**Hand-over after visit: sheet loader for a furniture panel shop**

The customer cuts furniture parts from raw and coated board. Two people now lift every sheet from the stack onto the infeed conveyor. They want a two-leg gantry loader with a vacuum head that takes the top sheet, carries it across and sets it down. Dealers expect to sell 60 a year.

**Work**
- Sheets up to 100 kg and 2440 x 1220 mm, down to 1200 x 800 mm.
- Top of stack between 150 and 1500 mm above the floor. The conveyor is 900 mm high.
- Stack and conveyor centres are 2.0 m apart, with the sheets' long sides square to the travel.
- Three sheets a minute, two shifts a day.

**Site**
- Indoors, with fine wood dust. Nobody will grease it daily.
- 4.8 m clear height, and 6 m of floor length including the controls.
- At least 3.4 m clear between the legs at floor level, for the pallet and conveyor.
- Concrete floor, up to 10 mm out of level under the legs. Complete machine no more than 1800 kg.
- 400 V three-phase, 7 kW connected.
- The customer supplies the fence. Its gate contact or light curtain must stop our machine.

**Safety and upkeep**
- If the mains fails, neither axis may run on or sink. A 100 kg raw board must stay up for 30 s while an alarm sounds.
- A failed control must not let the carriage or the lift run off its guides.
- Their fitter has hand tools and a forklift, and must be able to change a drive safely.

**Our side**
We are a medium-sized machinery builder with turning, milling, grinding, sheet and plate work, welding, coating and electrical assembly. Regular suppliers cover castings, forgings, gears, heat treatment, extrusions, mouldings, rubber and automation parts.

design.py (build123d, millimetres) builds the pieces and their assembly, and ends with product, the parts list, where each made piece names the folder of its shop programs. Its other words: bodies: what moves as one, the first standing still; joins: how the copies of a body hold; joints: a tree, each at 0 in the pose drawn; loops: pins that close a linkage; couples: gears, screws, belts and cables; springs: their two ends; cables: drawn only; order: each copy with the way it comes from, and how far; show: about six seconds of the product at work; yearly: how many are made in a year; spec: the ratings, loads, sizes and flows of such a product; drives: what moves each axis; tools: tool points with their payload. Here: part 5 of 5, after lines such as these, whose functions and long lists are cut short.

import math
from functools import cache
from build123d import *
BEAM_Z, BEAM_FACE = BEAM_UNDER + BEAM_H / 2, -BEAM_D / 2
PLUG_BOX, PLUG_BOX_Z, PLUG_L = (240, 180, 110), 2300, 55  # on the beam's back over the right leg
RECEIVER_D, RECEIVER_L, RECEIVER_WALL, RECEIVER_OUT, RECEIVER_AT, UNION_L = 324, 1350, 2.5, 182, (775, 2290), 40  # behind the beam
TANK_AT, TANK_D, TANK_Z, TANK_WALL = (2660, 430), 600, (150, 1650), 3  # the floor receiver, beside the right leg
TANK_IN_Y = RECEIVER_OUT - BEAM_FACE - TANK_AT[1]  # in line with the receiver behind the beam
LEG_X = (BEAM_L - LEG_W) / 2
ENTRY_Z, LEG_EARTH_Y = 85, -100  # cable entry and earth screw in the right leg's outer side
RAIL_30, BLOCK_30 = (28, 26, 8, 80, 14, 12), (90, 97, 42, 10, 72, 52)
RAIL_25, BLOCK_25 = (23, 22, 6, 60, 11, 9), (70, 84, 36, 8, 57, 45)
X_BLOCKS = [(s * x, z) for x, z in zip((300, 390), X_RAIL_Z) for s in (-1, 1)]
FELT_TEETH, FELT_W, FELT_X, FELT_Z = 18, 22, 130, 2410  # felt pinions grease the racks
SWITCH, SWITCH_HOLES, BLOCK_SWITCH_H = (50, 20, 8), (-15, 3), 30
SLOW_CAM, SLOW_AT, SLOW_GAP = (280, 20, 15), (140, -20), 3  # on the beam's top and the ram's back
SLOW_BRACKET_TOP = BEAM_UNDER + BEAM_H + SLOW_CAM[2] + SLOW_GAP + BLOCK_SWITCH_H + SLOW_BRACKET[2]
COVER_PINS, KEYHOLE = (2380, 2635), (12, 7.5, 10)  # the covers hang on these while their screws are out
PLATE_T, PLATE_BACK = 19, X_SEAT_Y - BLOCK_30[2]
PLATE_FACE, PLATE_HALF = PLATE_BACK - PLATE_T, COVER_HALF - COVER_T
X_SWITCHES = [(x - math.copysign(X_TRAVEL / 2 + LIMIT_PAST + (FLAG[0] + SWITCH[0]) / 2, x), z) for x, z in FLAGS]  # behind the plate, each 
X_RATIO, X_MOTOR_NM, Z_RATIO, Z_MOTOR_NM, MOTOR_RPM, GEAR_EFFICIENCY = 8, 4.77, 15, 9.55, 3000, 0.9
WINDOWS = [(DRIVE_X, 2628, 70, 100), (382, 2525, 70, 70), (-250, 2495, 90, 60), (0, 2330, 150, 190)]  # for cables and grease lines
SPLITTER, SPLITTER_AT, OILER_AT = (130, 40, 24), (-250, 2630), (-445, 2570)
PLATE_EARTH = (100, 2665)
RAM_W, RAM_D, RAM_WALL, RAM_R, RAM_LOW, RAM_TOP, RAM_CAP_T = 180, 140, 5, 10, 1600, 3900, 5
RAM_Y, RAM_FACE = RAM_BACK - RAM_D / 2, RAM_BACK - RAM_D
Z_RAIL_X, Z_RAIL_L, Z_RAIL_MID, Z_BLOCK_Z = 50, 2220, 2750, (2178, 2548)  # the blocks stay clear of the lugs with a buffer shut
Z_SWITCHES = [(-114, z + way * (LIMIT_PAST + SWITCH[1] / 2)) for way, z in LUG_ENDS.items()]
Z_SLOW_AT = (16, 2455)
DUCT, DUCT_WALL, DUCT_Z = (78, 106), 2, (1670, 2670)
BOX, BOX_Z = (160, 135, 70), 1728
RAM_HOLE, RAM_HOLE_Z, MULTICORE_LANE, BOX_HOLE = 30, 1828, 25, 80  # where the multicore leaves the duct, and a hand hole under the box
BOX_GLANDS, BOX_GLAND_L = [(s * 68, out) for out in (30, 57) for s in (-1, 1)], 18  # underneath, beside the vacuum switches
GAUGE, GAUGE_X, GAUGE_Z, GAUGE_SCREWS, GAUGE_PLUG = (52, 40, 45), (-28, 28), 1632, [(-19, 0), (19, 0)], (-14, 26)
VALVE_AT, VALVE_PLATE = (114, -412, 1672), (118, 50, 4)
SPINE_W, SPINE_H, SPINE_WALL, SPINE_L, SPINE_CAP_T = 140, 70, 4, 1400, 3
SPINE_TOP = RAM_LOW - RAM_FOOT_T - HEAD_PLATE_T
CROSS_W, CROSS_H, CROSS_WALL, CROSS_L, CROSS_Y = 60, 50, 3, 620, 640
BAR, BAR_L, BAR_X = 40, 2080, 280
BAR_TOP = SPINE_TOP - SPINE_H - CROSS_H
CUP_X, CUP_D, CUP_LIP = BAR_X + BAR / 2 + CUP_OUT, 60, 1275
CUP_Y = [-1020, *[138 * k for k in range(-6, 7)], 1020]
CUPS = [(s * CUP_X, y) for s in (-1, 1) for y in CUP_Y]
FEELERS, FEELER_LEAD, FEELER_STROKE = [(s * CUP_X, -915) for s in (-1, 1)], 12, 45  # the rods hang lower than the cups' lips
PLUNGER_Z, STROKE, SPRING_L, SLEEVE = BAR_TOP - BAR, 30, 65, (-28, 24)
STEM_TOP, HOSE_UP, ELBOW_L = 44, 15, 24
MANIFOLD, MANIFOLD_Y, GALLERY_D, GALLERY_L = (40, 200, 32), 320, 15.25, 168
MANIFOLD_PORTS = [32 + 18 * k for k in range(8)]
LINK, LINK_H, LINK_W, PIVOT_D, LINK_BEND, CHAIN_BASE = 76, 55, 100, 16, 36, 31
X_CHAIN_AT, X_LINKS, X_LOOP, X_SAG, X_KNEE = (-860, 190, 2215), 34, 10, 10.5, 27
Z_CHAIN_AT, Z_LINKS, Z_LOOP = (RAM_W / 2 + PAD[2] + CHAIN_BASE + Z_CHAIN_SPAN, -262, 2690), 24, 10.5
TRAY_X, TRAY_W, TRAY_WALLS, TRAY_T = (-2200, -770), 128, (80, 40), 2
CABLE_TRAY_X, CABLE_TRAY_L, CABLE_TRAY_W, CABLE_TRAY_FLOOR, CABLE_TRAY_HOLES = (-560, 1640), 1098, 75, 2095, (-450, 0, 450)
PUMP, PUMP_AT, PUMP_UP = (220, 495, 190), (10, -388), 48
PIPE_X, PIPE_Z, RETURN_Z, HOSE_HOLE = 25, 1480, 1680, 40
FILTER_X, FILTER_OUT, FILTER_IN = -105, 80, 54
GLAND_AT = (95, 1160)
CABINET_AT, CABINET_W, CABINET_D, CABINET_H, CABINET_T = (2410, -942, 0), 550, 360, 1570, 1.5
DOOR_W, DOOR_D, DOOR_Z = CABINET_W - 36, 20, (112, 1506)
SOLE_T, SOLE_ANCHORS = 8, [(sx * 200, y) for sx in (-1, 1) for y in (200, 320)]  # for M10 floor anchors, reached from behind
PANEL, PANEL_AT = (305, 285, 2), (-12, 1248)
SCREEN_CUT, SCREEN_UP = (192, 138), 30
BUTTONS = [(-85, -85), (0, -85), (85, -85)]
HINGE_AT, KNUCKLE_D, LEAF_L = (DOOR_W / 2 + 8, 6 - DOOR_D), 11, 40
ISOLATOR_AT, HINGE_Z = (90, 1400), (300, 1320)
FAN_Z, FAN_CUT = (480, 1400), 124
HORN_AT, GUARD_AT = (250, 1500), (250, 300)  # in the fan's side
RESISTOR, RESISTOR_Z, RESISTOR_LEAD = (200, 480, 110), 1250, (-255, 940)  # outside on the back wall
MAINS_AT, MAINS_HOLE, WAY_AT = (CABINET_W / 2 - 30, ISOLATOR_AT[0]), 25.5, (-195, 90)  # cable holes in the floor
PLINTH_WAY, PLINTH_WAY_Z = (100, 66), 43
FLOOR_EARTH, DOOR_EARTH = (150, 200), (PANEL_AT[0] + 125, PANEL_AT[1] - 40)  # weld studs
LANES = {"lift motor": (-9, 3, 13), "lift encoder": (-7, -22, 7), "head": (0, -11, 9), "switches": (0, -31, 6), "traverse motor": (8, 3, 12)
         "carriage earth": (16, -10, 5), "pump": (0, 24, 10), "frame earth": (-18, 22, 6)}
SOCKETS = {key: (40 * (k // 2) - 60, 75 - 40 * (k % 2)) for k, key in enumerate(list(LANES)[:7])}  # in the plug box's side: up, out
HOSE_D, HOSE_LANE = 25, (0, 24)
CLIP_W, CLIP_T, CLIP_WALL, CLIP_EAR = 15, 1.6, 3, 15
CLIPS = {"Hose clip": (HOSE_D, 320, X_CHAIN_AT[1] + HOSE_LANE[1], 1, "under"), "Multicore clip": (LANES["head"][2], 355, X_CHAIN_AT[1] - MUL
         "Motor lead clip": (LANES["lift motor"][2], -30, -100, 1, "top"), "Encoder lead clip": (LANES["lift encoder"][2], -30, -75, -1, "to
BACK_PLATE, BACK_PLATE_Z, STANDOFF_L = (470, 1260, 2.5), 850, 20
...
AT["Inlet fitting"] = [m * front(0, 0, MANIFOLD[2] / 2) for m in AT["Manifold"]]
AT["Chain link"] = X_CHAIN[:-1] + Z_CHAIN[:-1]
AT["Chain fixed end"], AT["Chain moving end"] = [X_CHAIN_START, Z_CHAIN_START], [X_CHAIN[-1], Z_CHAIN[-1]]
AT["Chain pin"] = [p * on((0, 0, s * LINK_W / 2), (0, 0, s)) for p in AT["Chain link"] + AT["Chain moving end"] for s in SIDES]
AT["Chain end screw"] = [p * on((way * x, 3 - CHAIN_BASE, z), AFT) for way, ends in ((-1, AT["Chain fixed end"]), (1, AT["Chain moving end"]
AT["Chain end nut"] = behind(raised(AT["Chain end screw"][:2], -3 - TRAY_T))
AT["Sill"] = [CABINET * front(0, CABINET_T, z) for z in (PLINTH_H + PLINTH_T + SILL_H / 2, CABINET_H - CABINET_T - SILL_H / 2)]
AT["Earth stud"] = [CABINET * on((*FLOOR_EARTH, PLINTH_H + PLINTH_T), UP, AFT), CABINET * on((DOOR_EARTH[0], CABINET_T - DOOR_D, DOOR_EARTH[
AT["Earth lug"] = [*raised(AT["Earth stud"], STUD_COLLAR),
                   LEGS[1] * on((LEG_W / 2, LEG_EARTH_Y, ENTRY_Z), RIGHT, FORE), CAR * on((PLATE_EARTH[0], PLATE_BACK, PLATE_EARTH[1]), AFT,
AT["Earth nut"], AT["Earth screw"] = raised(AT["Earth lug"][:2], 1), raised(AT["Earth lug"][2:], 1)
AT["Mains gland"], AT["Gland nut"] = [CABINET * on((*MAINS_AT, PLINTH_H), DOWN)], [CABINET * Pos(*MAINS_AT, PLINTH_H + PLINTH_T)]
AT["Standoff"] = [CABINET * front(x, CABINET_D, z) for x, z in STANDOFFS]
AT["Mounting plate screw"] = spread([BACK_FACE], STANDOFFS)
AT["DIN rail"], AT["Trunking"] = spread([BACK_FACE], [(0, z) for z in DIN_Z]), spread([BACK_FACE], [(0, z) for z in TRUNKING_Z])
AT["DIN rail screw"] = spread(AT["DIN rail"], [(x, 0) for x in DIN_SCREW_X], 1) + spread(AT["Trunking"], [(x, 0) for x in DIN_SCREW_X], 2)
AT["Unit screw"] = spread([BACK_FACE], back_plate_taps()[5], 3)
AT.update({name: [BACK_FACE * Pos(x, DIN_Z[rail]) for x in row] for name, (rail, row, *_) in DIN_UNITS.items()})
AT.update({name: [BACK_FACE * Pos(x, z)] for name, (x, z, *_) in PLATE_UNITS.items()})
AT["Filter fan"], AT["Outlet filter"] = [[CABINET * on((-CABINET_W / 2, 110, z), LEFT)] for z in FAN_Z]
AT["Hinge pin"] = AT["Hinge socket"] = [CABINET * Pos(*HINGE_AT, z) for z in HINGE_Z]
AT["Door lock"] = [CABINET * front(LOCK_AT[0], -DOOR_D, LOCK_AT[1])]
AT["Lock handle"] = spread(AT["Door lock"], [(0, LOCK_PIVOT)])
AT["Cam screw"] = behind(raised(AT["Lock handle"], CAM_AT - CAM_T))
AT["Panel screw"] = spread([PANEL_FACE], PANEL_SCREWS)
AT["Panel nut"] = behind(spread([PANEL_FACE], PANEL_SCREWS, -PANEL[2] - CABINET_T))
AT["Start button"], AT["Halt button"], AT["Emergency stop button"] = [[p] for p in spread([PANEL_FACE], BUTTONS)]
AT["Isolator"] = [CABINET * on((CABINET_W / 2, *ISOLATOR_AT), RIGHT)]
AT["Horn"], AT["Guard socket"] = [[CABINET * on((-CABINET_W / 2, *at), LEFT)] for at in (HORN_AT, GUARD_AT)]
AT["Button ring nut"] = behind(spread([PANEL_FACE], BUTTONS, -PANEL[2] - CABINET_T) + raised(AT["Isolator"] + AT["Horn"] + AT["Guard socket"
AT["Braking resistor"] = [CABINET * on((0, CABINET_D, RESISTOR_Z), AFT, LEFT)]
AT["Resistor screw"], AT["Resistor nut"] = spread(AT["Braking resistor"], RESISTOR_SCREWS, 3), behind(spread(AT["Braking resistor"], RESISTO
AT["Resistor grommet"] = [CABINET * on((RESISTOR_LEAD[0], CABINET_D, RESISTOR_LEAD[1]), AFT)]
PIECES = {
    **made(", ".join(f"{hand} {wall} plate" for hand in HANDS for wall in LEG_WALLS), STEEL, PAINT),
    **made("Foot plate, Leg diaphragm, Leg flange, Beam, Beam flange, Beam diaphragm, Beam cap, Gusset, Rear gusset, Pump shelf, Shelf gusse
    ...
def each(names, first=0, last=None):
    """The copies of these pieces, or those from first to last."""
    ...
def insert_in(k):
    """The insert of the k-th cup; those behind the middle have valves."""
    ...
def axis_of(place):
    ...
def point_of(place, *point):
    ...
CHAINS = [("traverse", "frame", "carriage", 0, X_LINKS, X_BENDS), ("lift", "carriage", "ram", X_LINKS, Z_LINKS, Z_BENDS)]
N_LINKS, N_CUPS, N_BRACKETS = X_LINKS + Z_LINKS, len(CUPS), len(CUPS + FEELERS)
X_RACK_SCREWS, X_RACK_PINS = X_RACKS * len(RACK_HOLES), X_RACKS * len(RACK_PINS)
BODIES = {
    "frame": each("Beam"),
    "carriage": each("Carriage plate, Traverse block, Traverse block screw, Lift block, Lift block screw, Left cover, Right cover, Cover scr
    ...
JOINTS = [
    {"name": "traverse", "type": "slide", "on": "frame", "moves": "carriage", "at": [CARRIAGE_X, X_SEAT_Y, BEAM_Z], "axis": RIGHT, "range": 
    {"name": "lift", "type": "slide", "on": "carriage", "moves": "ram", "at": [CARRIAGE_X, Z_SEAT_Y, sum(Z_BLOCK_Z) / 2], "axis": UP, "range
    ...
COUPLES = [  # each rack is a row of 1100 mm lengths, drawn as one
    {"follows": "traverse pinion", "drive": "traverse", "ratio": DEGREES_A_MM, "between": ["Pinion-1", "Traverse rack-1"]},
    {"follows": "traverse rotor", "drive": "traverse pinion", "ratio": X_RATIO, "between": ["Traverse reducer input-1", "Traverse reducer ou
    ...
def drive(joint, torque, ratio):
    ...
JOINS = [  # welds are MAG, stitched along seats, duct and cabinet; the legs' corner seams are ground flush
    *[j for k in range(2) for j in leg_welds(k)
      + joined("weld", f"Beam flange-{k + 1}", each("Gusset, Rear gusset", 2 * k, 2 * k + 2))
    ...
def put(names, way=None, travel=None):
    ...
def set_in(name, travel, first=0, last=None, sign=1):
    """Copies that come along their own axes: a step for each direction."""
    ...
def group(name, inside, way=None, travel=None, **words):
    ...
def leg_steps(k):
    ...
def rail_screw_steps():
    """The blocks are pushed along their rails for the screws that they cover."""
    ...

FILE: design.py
def pinion_steps(k):
    one, place = (lambda name: each(name, k, k + 1)), AT["Key"][k]
    return put(one("Key"), [round(v, 6) for v in place.x_axis.direction], 12) + put(one("Pinion"), AFT, 45) + put(one("End washer"), AFT, 10) + put(one("End screw"), AFT, 30)


def chain_steps(k):
    _, _, _, first, links, _ = CHAINS[k]
    parts = each("Chain link", first, first + links) + each("Chain pin", 2 * first, 2 * (first + links)) + each("Chain pin", 2 * (N_LINKS + k), 2 * (N_LINKS + k + 1))
    return [{"put": [name], "in_place": "threaded"} for name in parts]


def earth_steps(k):
    return set_in("Earth lug", 15, k, k + 1) + set_in("Earth nut", 15, k, k + 1)


DOOR_OUT = axis_of(PANEL_FACE)
# Edges are deburred. Screws on the carriage, the ram, the head, the chains' ends and the lock's cam are set with medium thread lock, all but the junction box's.
# Rails and racks are pressed to their shoulders while their screws are tightened; the right lift rail is clocked from the left, and the blocks without a dowel are tightened last, after a run from end to end.
# Each drive is jacked to its backlash, screwed down and pinned.
# The parking pin goes into the ram before the lift motor or its reducer comes off; a dead axis is first propped under its head. Floor anchors and fence are the site's
ORDER = [
    *leg_steps(0), *leg_steps(1), *set_in("Lock nut", 25), *set_in("Levelling screw", 65),
    *group("beam", put("Beam") + put("Beam flange", DOWN, 30) + set_in("Beam diaphragm", 380) + set_in("Beam cap", 20) + put("Gusset", FORE, 60) + put("Rear gusset", AFT, 60)
           + put("Rail seat, Rack seat", FORE, 20) + put("Rail shoulder, Rack shoulder", FORE, 20) + set_in("Beam grommet", 35), UP, 60),
    *set_in("Flange screw", 45), *set_in("Flange dowel", 45),
    *group("traverse guides", put("Traverse rail") + put("Traverse block", LEFT, 2400), FORE, 30), *rail_screw_steps(),
    *put("Traverse rack", FORE, 30), *set_in("Rack screw", 35, 0, X_RACK_SCREWS), *set_in("Rack pin", 40, 0, X_RACK_PINS),
    *put("Name plate, Switch flag", FORE, 10), *set_in("Slow cam", 10, 0, 2), *set_in("Flag screw", 30, 0, 8),
    # the ram, with its blocks on their rails, is laid on the carriage plate on the bench; both are craned on together, and hang by the plate's dowels
    *group("carriage", put("Carriage plate") + set_in("Datum dowel", 15) + set_in("Cover pin", 10) + put("Striker, Lubricator, Chain arm, Sensor splitter, Traverse limit switch", AFT, 50)
           + set_in("Striker screw", 50) + set_in("Lubricator screw", 20) + put("Drive stool, Lift stop, Chain anchor, Limit switch", FORE, 30)
           + set_in("Bracket screw with thread lock", 25) + set_in("Stool screw", 35) + set_in("Drive pin", 30, 0, 2) + set_in("Lift stop screw", 80) + set_in("Stop pin", 85, 0, 4)
           + set_in("Jack block", 10) + set_in("Jack block screw", 30) + set_in("Jack screw", 25) + set_in("Splitter screw", 35) + set_in("Lift buffer", 20)
           + set_in("Slow-down switch", 12, 1) + put("Switch bracket", AFT, 20) + set_in("Switch bracket screw", 15) + set_in("Slow-down switch", 12, 0, 1) + set_in("Switch screw", 40)
           + put("Parking sleeve, Parking pin", AFT, 70) + put(["Traverse felt axle-1", "Felt pinion-1"], AFT, 20)
           + group("ram", put("Ram") + put("Ram cap", UP, 20) + put("Ram foot", DOWN, 30) + put("Ram seat", AFT, 20) + put("Duct, Chain pad", RIGHT, 20)
                   + group("wide seat", put("Wide ram seat") + set_in("Ram shoulder", 10), AFT, 20)
                   + [{"put": each("Ram grommet"), "path": [[20, 0, 0], [0, 0, -200]]}]
                   + put("Lift rail", AFT, 30) + set_in("Lift rail screw", 35) + put("Lift rack", FORE, 30) + set_in("Rack screw", 35, X_RACK_SCREWS) + set_in("Rack pin", 40, X_RACK_PINS)
                   + set_in("Slow cam", 40, 2) + set_in("Flag screw", 30, 8) + put("Lift block", UP, 1800) + put("Stop lug", AFT, 40) + set_in("Lug screw", 40) + set_in("Lug pin", 40), FORE, 120)
           + set_in("Lift block screw", 35) + put(["Lift felt axle-1", "Felt pinion-2"], FORE, 90), FORE, 520),
    *set_in("Traverse block screw", 35), *set_in("Earth lug", 10, 2), *set_in("Earth screw", 15),
    *set_in("Buffer block", 20), *set_in("Buffer block screw", 100), *set_in("Stop pin", 100, 4), *set_in("Traverse buffer", 10), *set_in("Buffer screw", 15),
    *group("traverse drive", put("Traverse reducer, Traverse reducer input, Traverse reducer output") + put("Drive plate", AFT, 90) + set_in("Traverse reducer screw", 30) + pinion_steps(0)
           + put("Traverse motor, Traverse rotor", UP, 60) + set_in("Traverse motor screw", 30), FORE, 120),
    *set_in("Slot washer", 10, 0, 4), *set_in("Backlash screw", 35), *set_in("Drive pin", 30, 2, 4),
    *group("lift drive", put("Lift reducer, Lift reducer input, Lift reducer layshaft, Lift reducer output") + pinion_steps(1), FORE, 200),
    *set_in("Slot washer", 10, 4), *set_in("Ear screw", 45), *set_in("Drive pin", 30, 4), *put("Lift motor, Lift rotor", FORE, 70), *set_in("Lift motor screw", 40),
    *put("Chain tray, Cable tray", AFT, 20), *set_in("Tray screw", 15), *put("Plug box, Vacuum receiver", AFT, 80), *set_in("Plug box screw", 125),
    *set_in("Receiver washer", 10), *set_in("Receiver screw with thread lock", 20),
    *put(["Chain fixed end-1"], UP, 60), *put(["Chain moving end-1"], DOWN, 60), *put(["Chain fixed end-2"], LEFT, 20), *put(["Chain moving end-2"], RIGHT, 20),
    *set_in("Chain end screw", 15), *set_in("Chain end nut", 12), *chain_steps(0), *chain_steps(1),  # each chain comes assembled, and is laid in whole
    *[step for name in CLIPS for step in set_in(name, 10)], *set_in("Clip screw with thread lock", 15),
    *group("valve", put("Vacuum valve, Valve coil") + put("Valve plate", LEFT, 10) + set_in("Valve screw", 15), RIGHT, 60), *set_in("Valve plate screw", 15),
    *put("Box grommet", FORE, 10), *put("Junction box, Vacuum switch", FORE, 20), *set_in("Box screw", 85), *set_in("Vacuum switch screw", 55),
    *group("head", put("Spine") + put("Head plate", UP, 20) + set_in("Spine cap", 10) + put("Cross tube", DOWN, 20)
           + group("cup bars", put("Cup bar") + put("Slot nut", FORE, BAR_L + 20), DOWN, 30) + set_in("Slot screw", 65, 2 * N_BRACKETS) + set_in("Bar cap", 15)
           + put(each("Cup bracket", 0, N_CUPS // 2) + each("Cup bracket", N_CUPS, N_CUPS + 1), LEFT, 20) + put(each("Cup bracket", N_CUPS // 2, N_CUPS) + each("Cup bracket", -1), RIGHT, 20)
           + set_in("Slot screw", 15, 0, 2 * N_BRACKETS) + [step for k in range(N_CUPS) for step in put(each("Plunger sleeve, Plunger stem, Plunger spring", k, k + 1), DOWN, 60)]
           + put("Stack feeler, Feeler rod", UP, 170) + set_in("Plunger nut", 160) + set_in("Hose elbow", 10)
           + [step for k in range(N_CUPS) for step in put(each("Suction cup", k, k + 1) + insert_in(k), DOWN, 20)]
           + put("Manifold", UP, 20) + set_in("Manifold screw", 45) + set_in("Hose fitting", 12) + set_in("Inlet fitting", 15), DOWN, 60),
    *set_in("Head screw", 30), *set_in("Head dowel", 30, sign=-1),
    {"put": each("Left cover"), "path": [[-8, 0, 0], [0, -12, 0], [-380, 0, 0]]}, {"put": each("Right cover"), "path": [[0, 0, KEYHOLE[2]], [8, 0, 0], [0, -230, 0]]},
    *set_in("Cover screw", 15), *put("Cover grommet", FORE, 10),
    *group("shelf", put("Pump shelf") + put("Shelf gusset", DOWN, 30), FORE, 30), *set_in("Shelf screw with thread lock", 20),
    *put("Vacuum pump, Pump inlet, Pump relief knob", UP, 30), *set_in("Pump screw with thread lock", 25), *put("Vacuum filter", AFT, 20), *set_in("Filter screw with thread lock", 15),
    *set_in("Hose grommet", 12), *put("Entry grommet", RIGHT, 12), *put("Lead grommet", LEFT, 12), *set_in("Hatch", 10), *set_in("Hatch screw", 12),
    *put("Floor receiver", UP, 50),

    *group("cabinet", put("Plinth sole") + put("Plinth", UP, 20) + put("Cabinet floor", UP, 10) + set_in("Earth stud", 10, 0, 1)
           + put("Cabinet shell", UP, 10) + put("Sill", DOOR_OUT, 25) + put("Cabinet roof", UP, 70)
           + put("Hinge pin", DOOR_OUT, 25) + set_in("Standoff", 25, sign=-1) + earth_steps(0)
           + set_in("Braking resistor", 10) + set_in("Resistor screw", 15) + set_in("Resistor nut", 12) + set_in("Resistor grommet", 10)
           + group("mounting plate", put("Mounting plate") + put("DIN rail, Trunking", DOOR_OUT, 10) + put(", ".join(DIN_UNITS), AFT, 520) + set_in("DIN rail screw", 12)
                   + put(", ".join(PLATE_UNITS), DOOR_OUT, 10) + set_in("Unit screw", 12), DOOR_OUT, 400)
           + set_in("Mounting plate screw", 15) + put("Filter fan, Outlet filter", AFT, 50) + put("Cabinet grommet", UP, 10)
           + set_in("Horn", 55) + set_in("Guard socket", 55) + [{"put": each("Button ring nut", 4), "path": [[0, -70, 0], [-150, 0, 0], [0, 0, -60], [-200, 0, 0]]}]
           + [{"put": each("Mains gland"), "path": [[0, 0, -15], [0, 150, 0], [CABINET_D, 0, 0]]}] + set_in("Gland nut", 12)
           + set_in("Isolator", 55) + set_in("Button ring nut", 50, 3, 4) + put("Door seal", DOOR_OUT, 25)
           + group("door", put("Door") + put("Hinge socket", FORE, 15) + set_in("Earth stud", 10, 1) + earth_steps(1)
                   + put("Operator panel", DOOR_OUT, 25) + put("Door lock, Lock handle", DOOR_OUT, 30)
                   + set_in("Panel screw", 12) + set_in("Panel nut", 10) + put("Start button, Halt button, Emergency stop button", DOOR_OUT, 55) + set_in("Button ring nut", 50, 0, 3),
                   UP, LEAF_L, turn={"at": point_of(AT["Hinge pin"][0]), "axis": UP, "angle": 90})
           + [{"put": each(name), "path": [[40, 0, 0], [0, -200, 425], [-120, 0, 0]]} for name in ("Lock cam", "Cam screw")]  # screwed on while the door stands open
           + put("Touch panel, Touch screen", DOOR_OUT, 40), UP, 50),
]


# ---- Cables and hoses ----

def run(body, corners, d, place=Location(), radius=None):
    """Points and directions along straight runs with round corners."""
    corners = [(place * Pos(*c)).position for c in corners]
    ways = [(b - a).normalized() for a, b in zip(corners, corners[1:])]
    points = [(corners[0], ways[0])]
    for corner, a, b in zip(corners[1:], ways, ways[1:]):
        turn = math.radians(a.get_angle(b))
        r = radius or 3.2 * d
        if turn > 0.01:
            middle = corner + (b - a).normalized() * r * (1 / math.cos(turn / 2) - 1)
            points += [(corner - a * r * math.tan(turn / 2), a), *[(middle, (a + b).normalized())] * (turn > 0.6), (corner + b * r * math.tan(turn / 2), b)]
    points.append((corners[-1], ways[-1]))
    kept = [p for p, q in zip(points, points[1:]) if (q[0] - p[0]).length > 3] + points[-1:]
    return [[body, [round(v, 2) for v in p], [round(v, 4) for v in way]] for p, way in kept]


def in_chain(k, lane):
    """Through every link, on a lane (toward the loop's inside, across)."""
    name, _, _, first, links, _ = CHAINS[k]
    return [[f"{name} chain {j + 1}", point_of(at, LINK / 2, *lane), [round(v, 4) for v in at.x_axis.direction]] for j, at in enumerate(AT["Chain link"][first:first + links])]


def trunk(lane):
    """Corners from the cabinet's floor and up the right leg to the plug box, on that lane."""
    up, across = lane
    hole, low = point_of(CABINET, WAY_AT[0] + up, WAY_AT[1] - across, 0), PLINTH_WAY_Z - up
    return [(*hole[:2], 260), (*hole[:2], low), (hole[0], -300, low), (hole[0], -across, ENTRY_Z - up), (LEG_X - up, -across, ENTRY_Z - up),
            (LEG_X - up, -across, PLUG_BOX_Z + across), (LEG_X - up, 3 - BEAM_FACE, PLUG_BOX_Z + across)]


def in_tray(key):
    """Corners from the plug box along the cable tray to the traverse chain."""
    (up, across, _), (x, y, z) = LANES[key], X_CHAIN_AT
    plug, lane = point_of(PLUG_PLACE, PLUG_BOX[0] / 2 + PLUG_L, *SOCKETS[key]), (CABLE_TRAY_W - 26 - BEAM_FACE + across, CABLE_TRAY_FLOOR + 18 + up)
    return [plug, (plug[0] - 50, *plug[1:]), (CABLE_TRAY_X[1] + 20, *lane), (CABLE_TRAY_X[0] - 20, *lane), (TRAY_X[1] + 30, y + across, z + up), (x + 40, y + across, z + up)]


def from_cabinet(name, shift):
    """Corners from a unit's underside down to the height of the cable hole's bend."""
    x, (_, _, _, high, deep) = shift + point_of(CABINET.inverse() * AT[name][0])[0], {**DIN_UNITS, **PLATE_UNITS}[name]
    z, y = AT[name][0].position.Z - high / 2, BACK_PLATE_Y - BACK_PLATE[2] - deep * (0.4 if name in DIN_UNITS else 0.68)
    return [point_of(CABINET, x, y, height) for height in (z, 380)]


def on_carriage(lane, corners, d):
    x, y, z = point_of(CAR.inverse() * X_CHAIN[-1], 40, *lane)
    return run("carriage", [(x, y, z), (corners[0], y, z), *corners[1:]], d, CAR)


def to_carriage(key, corners):
    *lane, d = LANES[key]
    return run("frame", in_tray(key), d) + in_chain(0, lane) + on_carriage(lane, corners, d)


def cable(d, through, finish="black rubber"):
    return {"d": d, "finish": finish, "through": through}


def leg_cable(name, shift, key, finish="black rubber"):
    *lane, d = LANES[key]
    return cable(d, run("frame", from_cabinet(name, shift) + trunk(lane), d), finish)


def in_clip(name):
    r = CLIPS[name][0] / 2
    return point_of(CAR.inverse() * AT[name][0], r + CLIP_EAR, 0, r + CLIP_WALL)


def z_motor_lead(k, key, clip, turn_x, high):
    """Back over the chain arm through its clip, and down to its window."""
    (x, y, z), (u, v, w) = point_of(CAR.inverse() * Z_MOTOR, Z_PLUGS[k][0], 130, Z_PLUGS[k][1]), in_clip(clip)
    return cable(LANES[key][2], to_carriage(key, [turn_x, (turn_x, v, w), (u - 40, v, w), (x, v - 20, z + high), (x, y, z + high), (x, y, z)]))


def x_motor_lead(k, key):
    x, y, z = point_of(CAR.inverse() * X_MOTOR, 0, 91, X_PLUGS[k][1])
    return cable(LANES[key][2], to_carriage(key, [x, (x, 0, z), (x, y + 80, z), (x, y, z)]))


def to_ram(clip, across, high):
    """Corners from the traverse chain through its clip, over the beam and up into the lift chain."""
    (x, y, z), (u, v, w) = Z_CHAIN_AT, in_clip(clip)
    return [u - 190, (u - 60, v, w), (x, v, w), (x, -100, high), (x, y - across, high), (x, y - across, z - 40)]


def manifold_hose(half):
    """From the valve to the front (-1) or the rear (1) manifold; the rear one turns back through the grey hose's loop."""
    x, y = VALVE_X + half * BRANCH_X, VALVE_Y - BRANCH_L
    back = [(REAR_HOSE_X, y - 55, PORT_Z), (REAR_HOSE_X, RAM_Y + 110, PORT_Z)] if half > 0 else []
    return cable(16, run("ram", [(x, y, BRANCH_Z), (x, y - 55, BRANCH_Z), *back, (0, RAM_Y + half * 240, PORT_Z), (0, RAM_Y + half * INLET_Y, PORT_Z)], 16, CAR))


def cup_hose(half, side, port):
    """From a manifold port to its cup; the first port of each side serves a middle cup or a vacuum switch."""
    y, z = half * (MANIFOLD_Y + MANIFOLD_PORTS[port]), SPINE_TOP + MANIFOLD[2] / 2
    start = (side * (MANIFOLD[0] / 2 + FITTING_L), y, z)
    if port == 0 and side != half:
        x, face = side * GAUGE_X[1], -RAM_D / 2 - GAUGE[2]
        way = [(-150, y, z), (-150, -90, z), (-150, -190, GAUGE_Z), (x, -190, GAUGE_Z)] if half > 0 else [(85, y, z), (x, -230, GAUGE_Z + 10), (x, -180, GAUGE_Z)]
        return cable(8, run("ram", [start, *way, (x, face, GAUGE_Z)], 8, HEAD))
    k = CUPS.index((side * CUP_X, half * CUP_Y[len(CUP_Y) // 2 + port]))
    cup_y, low = CUPS[k][1], PLUNGER_Z + STEM_TOP + HOSE_UP
    out, bar = 92 + 9 * (port if port < 3 else 7 - port), CUP_X - 80
    if port < 6:
        way = [(175, y + 0.9 * (cup_y - y), z - 25)]
    else:  # over the cross tube and on along the bar
        crest = half * (CROSS_Y - 30) + 0.55 * (cup_y - half * CUP_Y[-2])
        way = [(180, crest, z + 22), (bar - 15, crest + half * 150, low + 15)]
    corners = [(side * u, v, w) for u, v, w in [(out, y, z), *way, (bar, cup_y, low), (CUP_X - ELBOW_L, cup_y, low)]]
    points = run("ram", [start, *corners], 8, HEAD, 42)
    return cable(8, [*points[:-2], *[[f"plunger {k + 1}", *p[1:]] for p in points[-2:]]])


def terminal(copy, shift, lane):
    """A point on the front of a unit in the cabinet; the second of two is named with its number."""
    name, _, number = copy.partition("-")
    x, _, z = point_of(CABINET.inverse() * AT[name][int(number or 1) - 1])
    return x + shift, BACK_PLATE_Y - BACK_PLATE[2] - {**DIN_UNITS, **PLATE_UNITS}[name][4], z + lane % 4 * 7 - 10


def wire(a, b, lane):
    (x0, y0, z0), (x1, y1, z1), y = terminal(a, -4, lane), terminal(b, 4, lane), 115 - 2.5 * (lane % 20)
    return cable(4, run("frame", [(x0, y0, z0), (x0, y, z0), (x1, y, z1), (x1, y1, z1)], 4, CABINET))


def door_wire(name, ends, lane, finish="black rubber"):
    """Hangs in a loop beside the hinges."""
    (x0, y0, z0), x, y, low = terminal(name, 9, lane), 222 - 6 * lane, 42 + 5 * lane, 950
    return cable(4, run("frame", [(x0, y0, z0), (x0, 150, z0), (x, 150, z0), (x, 150, low), (x, 100, low)], 4, CABINET)
                 + run("door", [(x, y, low + 100), (x, y, ends[0][2]), *ends], 4, CABINET), finish)


def side_wire(name, at):
    """To a 22 mm unit in the fan's side."""
    (x, y, z), back = terminal(name, -12, 0), 48 - CABINET_W / 2
    return cable(4, run("frame", [(x, y, z), (x, 122, z), (back + 110, 122, at[1]), (back + 110, *at), (back, *at)], 4, CABINET))


def switch_lead(port, corners):
    """From a port under the splitter to a switch on the carriage."""
    x, y = SPLITTER_AT[0] + port, PLATE_BACK + 19
    return cable(4, run("carriage", [(x, y, SPLITTER_AT[1] - SPLITTER[1] / 2), (x, y, corners[0]), *corners[1:]], 4, CAR))


def under_rail(port, k):
    """Flat on the carriage plate past the upper rail and the rack, to the left (0) or round the right (1) traverse limit switch."""
    x, end, z = SPLITTER_AT[0] + port, X_SWITCHES[k][0] - SIDES[k] * SWITCH_END, X_SWITCHES[k][1]
    way = [(x, z + 30), (end - 25, z + 30), (end - 25, z)] if k else [(x, z)]
    return switch_lead(port, [2585, *[(u, BACK_LEAD_Y, v) for u, v in ((x, 2550), *way, (end, z))]])


def grease_line(k, drop, corners):
    """From the k-th outlet along the carriage plate's back to x = drop, down to the first corner's height, and on. The second layer joins the first above the rail."""
    flat = PLATE_BACK + 7
    y, z = flat + 6 * (k // 5), OILER_AT[1] - 30 + 5 * (k % 5)
    down = [(drop, y, z - 30), (drop, flat, z - 48)] if y > flat else []
    return cable(4, run("carriage", [(OILER_AT[0] - 35, y, z), (drop, y, z), *down, (drop, flat, corners[0][2]), *corners], 4, CAR))


def x_nipple(k):
    x, z = X_BLOCKS[k]
    return [(x - math.copysign(BLOCK_30[1] / 2 + 9, x), PLATE_BACK + 7, z)]


def z_nipple(side, k):
    """Through the plate's middle window."""
    way, x, y = 2 * k - 1, side * Z_RAIL_X, PLATE_FACE - 7
    return [(x, y, WINDOWS[3][1] + way * 70), (x, y, Z_BLOCK_Z[k] - way * (BLOCK_25[1] / 2 + 9))]


def gauge_lead(x, gland):
    """From a vacuum switch's plug round to its gland under the junction box."""
    y, z = RAM_FACE - GAUGE[2] - GAUGE_PLUG[1], GAUGE_Z + GAUGE_PLUG[0]
    return cable(4, run("ram", [(x, y, z), (x, y - 18, z), (gland[0], y - 18, z), (gland[0], RAM_FACE - gland[1], z), (gland[0], RAM_FACE - gland[1], GLAND_Z)], 4, CAR))


def to_lug(k, straight, frame=Location()):
    """The last two corners of an earth wire."""
    return [point_of(frame.inverse() * AT["Earth lug"][k], EARTH_LUG_END[0] + away, *EARTH_LUG_END[1:]) for away in (straight, 0)]


PUMP_LANE, EARTH = LANES["pump"][:2], "#5fae2e plastic"
VALVE_X, VALVE_Y, VALVE_Z = VALVE_AT
BRANCH_Z, REAR_HOSE_X, LOOP_LOW = VALVE_Z - BRANCH_DROP, 230, 1565  # hoses pass under the carriage no higher than the ram's foot
DUCT_X, DUCT_Y, CHAIN_END_Z = PAD_X + CHAIN_BASE, Z_CHAIN_AT[1], Z_CHAIN[-1].position.Z - 40
FILTER_AT, PORT_Z, INLET_Y = (LEG_X + FILTER_X, FILTER_OUT - BEAM_FACE), SPINE_TOP + MANIFOLD[2] / 2, MANIFOLD_Y - FITTING_L
DOOR_BACK = [(PANEL_AT[0] + x, 48 - DOOR_D - PANEL[2], PANEL_AT[1] + z) for x, z in BUTTONS] + [(PANEL_AT[0], 34 - DOOR_D - PANEL[2], PANEL_AT[1] + SCREEN_UP)]
STRIP_Y, STRIP_UNDER = BACK_PLATE_Y - BACK_PLATE[2] - 0.4 * DIN_UNITS["Terminal strip"][4], DIN_Z[2] - DIN_UNITS["Terminal strip"][3] / 2
LEAD_Y, BACK_LEAD_Y, GLAND_Z, SWITCH_END = PLATE_FACE - 4, PLATE_BACK + 6, BOX_Z - BOX[1] / 2 - BOX_GLAND_L, SWITCH[0] / 2
RECEIVER_IN, RECEIVER_OUTLET = [point_of(AT["Vacuum receiver"][0], s * (RECEIVER_L / 2 + UNION_L), 0, RECEIVER_OUT) for s in (1, -1)]
TANK_INLET, TANK_OUTLET = [point_of(AT["Floor receiver"][0], *at) for at in ((0, TANK_IN_Y, TANK_Z[1] + UNION_L), (-TANK_D / 2 - UNION_L, 0, PIPE_Z))]
HOSE, HOSE_Y, HOSE_DROP_X = "#8c8f9c plastic", X_CHAIN_AT[1] + HOSE_LANE[1], LEG_X + 55

# Vacuum: cups, 8 mm hoses, two manifolds, 16 mm hoses, valve, 25 mm hose through both chains, both receivers, the filter's inlet, its outlet, check valve, pump.
#   30 cups at -0.6 bar hold 5 kN. With its coil on, the valve shuts off the receiver and vents the head; without power it stays open to the receiver.
#   With the pump stopped, the 500 l keep 100 kg up for 175 s at the 10 m3/h of raw board, and for 34 s with two cups unsealed; the horn sounds meanwhile.
#   Nothing shuts a leaking cup that the sheet touches. An open cup draws 9 m3/h, so the pump holds the vacuum switches' -0.5 bar only with two cups unsealed at most.
#   The front 16 cups are always open: 14 of them hold 2 kN at that setting. The rear 14 have valves that the sheet opens, for panels down to 1200 long,
#   which are stacked to the head's front end, under the feelers.
# Supply rails
#   400 V three-phase with earth, 12 A: mains cable 5 x 4 mm2, gland, isolator, breakers; then mains filter and two drive contactors in series (20 A), pump starter (10 A), power supply (6 A)
#   24 V, 10 A: power supply, backup battery, fuse block; 4 A for the brakes, and 2 A each for PLC, touch panel and horn, for the safety relay, and for fan, valve and switches
#   DC link, 560 V, shared by both drives: the lift drive switches the braking resistor, 300 W in the mean, which stands outside the cabinet
#   earth: from the mains cable to the earth terminals, which bite on their rail; from there a wire each to cabinet, door, right leg, plug box and carriage, and a core to each motor
# Loads and inputs; all that goes to carriage and ram is parted at the plug box, for transport and for changing a chain's cable
#   traverse motor, 14 A peak: traverse drive, 12 mm cable 4 x 1.5 + 2 x 1 mm2, whose pair feeds the brake (0.8 A); its encoder: the same drive, 7 mm cable
#   lift motor, 24 A peak: lift drive, 13 mm cable 4 x 2.5 + 2 x 1 mm2, whose pair feeds the brake (1 A); its encoder: the same drive, 7 mm cable
#   each brake: through both brake relays and its drive's brake output in series, so it lifts only while that drive holds torque
#   pump, 3.5 A: pump starter, terminals, 10 mm cable
#   valve (0.4 A), two vacuum switches, two stack feelers: PLC, terminals, 9 mm multicore to the junction box
#   four limit and two slow-down switches: drives and PLC, terminals, 6 mm cable to the splitter
#   horn: PLC, on mains failure, pump trip or falling vacuum; the battery keeps both alive
#   the emergency stop button or the guard socket opens the safety relay: the drives ramp down, and 0.3 s later both brake relays, safe torque off and both contactors drop.
#   Contactors and brake relays are read back, so a welded contact bars the reset. Pump and valve stay on, and the panel stays gripped.
#   leads and grease lines that lie on the carriage plate are tied to it every 150
#   in the cabinet each link is drawn as one straight bundle; its cores lie in the trunking
CABLES = [
    cable(HOSE_D, run("frame", [(FILTER_X, FILTER_AT[1], PIPE_Z + 62), (FILTER_X, FILTER_AT[1], RETURN_Z), (FILTER_X, 0, RETURN_Z), (PIPE_X, 0, PIPE_Z), (PIPE_X, PUMP_AT[1] - 40, PIPE_Z)], HOSE_D, LEGS[1], 76), HOSE),
    cable(HOSE_D, run("frame", [RECEIVER_OUTLET, (TANK_INLET[0], *RECEIVER_OUTLET[1:]), TANK_INLET], HOSE_D), HOSE),
    cable(HOSE_D, run("frame", [TANK_OUTLET, (HOSE_DROP_X, *TANK_OUTLET[1:]), (HOSE_DROP_X, FILTER_AT[1], PIPE_Z), (FILTER_AT[0] + FILTER_IN, FILTER_AT[1], PIPE_Z)], HOSE_D), HOSE),

    cable(HOSE_D, run("frame", [RECEIVER_IN, (RECEIVER_IN[0] - 200, *RECEIVER_IN[1:]), (CABLE_TRAY_X[0], HOSE_Y, X_CHAIN_AT[2]), (X_CHAIN_AT[0] + 40, HOSE_Y, X_CHAIN_AT[2])], HOSE_D)
          + in_chain(0, HOSE_LANE) + on_carriage(HOSE_LANE, to_ram("Hose clip", 0, 2515), HOSE_D) + in_chain(1, (0, 0))
          + run("ram", [(DUCT_X, DUCT_Y, CHAIN_END_Z), (DUCT_X, DUCT_Y, DUCT_Z[1] - 100), (DUCT_X + 12, DUCT_Y, DUCT_Z[0] + 200), (DUCT_X + 12, DUCT_Y, LOOP_LOW), (VALVE_X + 185, VALVE_Y, LOOP_LOW),
                        (VALVE_X + 185, VALVE_Y, VALVE_Z + 146), (VALVE_X, VALVE_Y, VALVE_Z + 146), (VALVE_X, VALVE_Y, VALVE_Z + 62)], HOSE_D, CAR), HOSE),
    leg_cable("Lift drive", -20, "lift motor"), leg_cable("Lift drive", 25, "lift encoder"), leg_cable("Traverse drive", -15, "traverse motor"), leg_cable("Traverse drive", 20, "traverse encoder"),
    leg_cable("Terminal strip", 0, "head"), leg_cable("Terminal strip", 40, "switches"), leg_cable("Terminal strip", 120, "carriage earth", EARTH),
    z_motor_lead(0, "lift motor", "Motor lead clip", 60, 44), z_motor_lead(1, "lift encoder", "Encoder lead clip", 35, 36), x_motor_lead(0, "traverse motor"), x_motor_lead(1, "traverse encoder"),
    cable(9, to_carriage("head", to_ram("Multicore clip", MULTICORE_LANE, 2542)) + in_chain(1, (0, MULTICORE_LANE))
          + run("ram", [*[(x, DUCT_Y - MULTICORE_LANE, z) for x, z in ((DUCT_X, CHAIN_END_Z), (DUCT_X, RAM_HOLE_Z), (0, RAM_HOLE_Z), (0, BOX_Z))], (0, RAM_FACE - 3, BOX_Z)], 9, CAR)),
    cable(6, to_carriage("switches", [15, (15, -110, 2570), (-130, -110, SPLITTER_AT[1]), (-130, PLATE_BACK + 12, SPLITTER_AT[1]), (SPLITTER_AT[0] + SPLITTER[0] / 2, PLATE_BACK + 12, SPLITTER_AT[1])])),
    under_rail(-45, 0), under_rail(-3, 1),
    switch_lead(-30, [2512, *[(x, LEAD_Y, z) for x, z in ((-280, 2512), (-380, 2512), (-380, 2225), (-345, 2170), (-230, 2170), (-230, Z_SWITCHES[0][1]), (Z_SWITCHES[0][0] - SWITCH_END, Z_SWITCHES[0][1]))]]),
    switch_lead(15, [2512, *[(x, LEAD_Y, z) for x, z in ((-235, 2512), (-235, Z_SWITCHES[1][1]), (Z_SWITCHES[1][0] - SWITCH_END, Z_SWITCHES[1][1]))]]),
    switch_lead(30, [2462, (Z_SLOW_AT[0], BACK_LEAD_Y, 2462), (Z_SLOW_AT[0], BACK_LEAD_Y, 2400), (Z_SLOW_AT[0], PLATE_FACE - 12, 2400), (Z_SLOW_AT[0], PLATE_FACE - 12, Z_SLOW_AT[1] - SWITCH_END)]),
    switch_lead(45, [2580, (80, SLOW_AT[1], SLOW_BRACKET_TOP - 16), (SLOW_AT[0] - SWITCH_END, SLOW_AT[1], SLOW_BRACKET_TOP - 16)]),
    cable(10, run("frame", [*from_cabinet("Terminal strip", -60), *trunk(PUMP_LANE)[:5], (LEG_X, -24, 1070),
                            *[point_of(LEGS[1], *c) for c in ((-40, *GLAND_AT), (-195, *GLAND_AT), (-185, 20, 1025), (-175, -110, 1015), (-160, -280, 1275), (PUMP_AT[0] - PUMP[0] / 2, -280, 1275))]], 10)),
    *[manifold_hose(half) for half in SIDES],
    *[cup_hose(half, side, port) for half in SIDES for side in SIDES for port in range(len(MANIFOLD_PORTS))],
    cable(5, run("ram", [(BOX[0] / 2, RAM_FACE - 58, BOX_Z + 20), (VALVE_X + 66, RAM_FACE - 58, BOX_Z + 20), (VALVE_X + 66, VALVE_Y, VALVE_Z + 45), (VALVE_X + 66, VALVE_Y, VALVE_Z + 21)], 5, CAR)),
    *[gauge_lead(x, gland) for x, gland in zip(GAUGE_X, BOX_GLANDS)],
    *[cable(4, run("ram", [(x, y, BAR_TOP + 26), (x, y, BAR_TOP + 52), (0.75 * x, y + 40, BAR_TOP + 20), (x / 6, -SPINE_L / 2, SPINE_TOP + 36),
                           (u, -RAM_D / 2 - out, GLAND_Z - 16), (u, -RAM_D / 2 - out, GLAND_Z)], 4, HEAD)) for (x, y), (u, out) in zip(FEELERS, BOX_GLANDS[2:])],
    *[grease_line(k, drop, corners) for k, (drop, corners) in enumerate((
        (-310, x_nipple(2)), (-170, x_nipple(0)), (FELT_X - 35, [(FELT_X - 7, PLATE_BACK + 7, FELTS[0][1])]), (178, x_nipple(1)), (310, x_nipple(3)),
        (-228, [(-228, PLATE_FACE - 20, 2475), (FELTS[1][0], PLATE_FACE - 20, 2475), (FELTS[1][0], PLATE_FACE - 20, FELT_Z + 6)]),
        (-Z_RAIL_X, z_nipple(-1, 1)), (-Z_RAIL_X + 6, z_nipple(-1, 0)), (Z_RAIL_X - 6, z_nipple(1, 0)), (Z_RAIL_X, z_nipple(1, 1))))],
    cable(16, run("frame", [(-100, CABINET_D + 220, 8), (60, CABINET_D + 10, SOLE_T + 8), (*MAINS_AT, SOLE_T + 8), (*MAINS_AT, ISOLATOR_AT[1] - 10)], 16, CABINET)),
    cable(8, run("frame", [(CABINET_W / 2 - 35, ISOLATOR_AT[0], ISOLATOR_AT[1] + 10), (CABINET_W / 2 - 35, ISOLATOR_AT[0], 1490), (-110, BACK_PLATE_Y - 40, 1490), (-110, BACK_PLATE_Y - 40, DIN_Z[0] + 42.5)], 8, CABINET)),
    *[wire(a, b, lane) for lane, (a, b) in enumerate((
        ("Breaker bank", "Mains filter"), ("Mains filter", "Drive contactor"), ("Drive contactor", "Drive contactor-2"), ("Drive contactor-2", "Traverse drive"), ("Drive contactor-2", "Lift drive"),
        ("Traverse drive", "Lift drive"), ("Breaker bank", "Pump starter"), ("Pump starter", "Terminal strip"), ("Breaker bank", "Power supply"), ("Power supply", "Backup battery"),
        ("Fuse block", "Backup battery"), *[("Fuse block", name) for name in ("PLC", "Safety relay", "Brake relay", "Terminal strip")],
        *[("Safety relay", name) for name in ("Drive contactor", "Drive contactor-2", "Brake relay", "Brake relay-2", "Traverse drive", "Lift drive", "PLC")],
        ("Brake relay", "Brake relay-2"), ("Brake relay-2", "Traverse drive"), ("Brake relay-2", "Lift drive"),
        *[("PLC", name) for name in ("Traverse drive", "Lift drive", "Terminal strip", "Pump starter", "Backup battery")], ("Terminal strip", "Traverse drive"), ("Terminal strip", "Lift drive")))],
    side_wire("PLC", HORN_AT), side_wire("Safety relay", GUARD_AT),
    cable(9, run("frame", [terminal("Lift drive", 30, 0), (PLATE_UNITS["Lift drive"][0] + 30, 95, PLATE_UNITS["Lift drive"][1] - 10), (RESISTOR_LEAD[0], 95, RESISTOR_LEAD[1]),
                           *[(x, CABINET_D + 60, z) for x, z in (RESISTOR_LEAD, (-60, RESISTOR_LEAD[1]), (-60, RESISTOR_Z - RESISTOR[1] / 2))]], 9, CABINET)),
    *[door_wire(name, [(x, 42 + 5 * lane, z), (x, y, z)], lane) for lane, (name, (x, y, z)) in enumerate(zip(("PLC", "PLC", "Safety relay", "PLC"), DOOR_BACK))],
    cable(4, run("frame", [(45 - CABINET_W / 2, 110, FAN_Z[0]), (-150, 110, FAN_Z[0]), (-150, BACK_PLATE_Y - BACK_PLATE[2] - DIN_UNITS["Terminal strip"][4], FAN_Z[0])], 4, CABINET)),
    cable(4, run("frame", [*[(MAINS_AT[0] - 10, MAINS_AT[1] + y, z) for y, z in ((10, ISOLATOR_AT[1]), (35, ISOLATOR_AT[1]), (35, 400))], (170, STRIP_Y, 400), (170, STRIP_Y, STRIP_UNDER)], 4, CABINET), EARTH),
    cable(5, run("frame", [(FLOOR_EARTH[0], STRIP_Y, STRIP_UNDER), *to_lug(0, STRIP_Y - FLOOR_EARTH[1] - EARTH_LUG_END[0], CABINET)], 5, CABINET), EARTH),
    door_wire("Terminal strip", to_lug(1, 40, CABINET), 4, EARTH),
    cable(6, run("frame", [*from_cabinet("Terminal strip", -100), *trunk(LANES["frame earth"][:2])[:2], (trunk(LANES["frame earth"][:2])[1][0], -500, PLINTH_WAY_Z + 18), *to_lug(2, 200)], 6), EARTH),
    cable(5, to_carriage("carriage earth", [PLATE_EARTH[0], *to_lug(3, 40, CAR)]), EARTH),
]



FREE_PIVOTS = {"traverse": (0, X_LINKS - 4), "lift": (0, Z_LINKS - 6)}


def chain_pose(k, bends):
    name, _, _, _, links, drawn = CHAINS[k]
    return {f"{name} chain {j + 1}": round(bends[j] - drawn[j], 4) for j in range(links) if j not in FREE_PIVOTS[name]}


def traverse_pose(rolled):
    """The carriage's place when its chain has rolled so many links: the free strand's sag keeps its end level."""
    end = lambda sag: (X_CHAIN_START * chain_places(chain_bends(X_LINKS, X_LOOP - rolled, sag, X_KNEE))[-1]).position - X_CHAIN[-1].position
    low, high = 0.0, 30.0
    for _ in range(24):
        sag = (low + high) / 2
        low, high = (sag, high) if end(sag).Z < 0 else (low, sag)
    return {"traverse": round(end(sag).X, 3), **chain_pose(0, chain_bends(X_LINKS, X_LOOP - rolled, sag, X_KNEE))}


def lift_pose(rolled):
    return {"lift": 2 * LINK * rolled, **chain_pose(1, chain_bends(Z_LINKS, Z_LOOP + rolled))}


def stroke(pose, start, end, seconds):
    way = 1 if end > start else -1
    return [{"move": pose(k), "seconds": seconds * (1.5 if k in (start + way, end) else 1), "steady": True} for k in range(start + way, end + way, way)]


def touch():
    return [{"move": {**{f"plunger {k + 1}": lift for k in range(N_CUPS)}, **{f"feeler {k + 1}": lift and lift + FEELER_LEAD for k in range(len(FEELERS))}}, "seconds": 0.15} for lift in (STROKE / 2, 0)]


SHOW = [*stroke(traverse_pose, 0, -5, 0.13), *stroke(lift_pose, 0, -4, 0.24), *touch(), *stroke(lift_pose, -4, 1, 0.24),
        *stroke(traverse_pose, -5, 6, 0.13), *stroke(lift_pose, 1, -3, 0.24), *touch(), *stroke(lift_pose, -3, 0, 0.24), *stroke(traverse_pose, 6, 0, 0.13)]

product = {
    "name": "Two-leg gantry vacuum sheet loader",
    "yearly": 60,
    "pieces": PIECES,
    "bodies": BODIES,
    "joins": JOINS,
    "joints": JOINTS,
    "couples": COUPLES,
    "loops": [{"between": [f"{name} chain {links}", moving], "at": point_of(at), "axis": axis_of(at)} for (name, _, moving, _, links, _), at in zip(CHAINS, AT["Chain moving end"])],
    "springs": [{"copy": f"Plunger spring-{k + 1}", "from": ["ram", point_of(at, 0, 0, SPRING_L)], "to": [f"plunger {k + 1}", point_of(at)]} for k, at in enumerate(AT["Plunger spring"])],
    "drives": [drive("traverse", X_MOTOR_NM, X_RATIO), drive("lift", Z_MOTOR_NM, Z_RATIO)],
    "tools": [{"on": "Spine-1", "at": point_of(HEAD, 0, 0, SPINE_TOP - SPINE_H), "payload_kg": 100}],  # the panel hangs lower, on all the cups' lips
    "cables": CABLES,
    "order": ORDER,
    "show": SHOW,
    "spec": {"grams": 1725000, "volts": 400, "watts": 7000,
             "flows": [{"of": "air", "bar": 0.6, "in": point_of(AT["Suction cup"][0], 0, 0, CUP_LIP - PLUNGER_Z + 13), "out": point_of(AT["Hose elbow"][0], 3 - ELBOW_L, 0, HOSE_UP), "bore": 4}]},
}
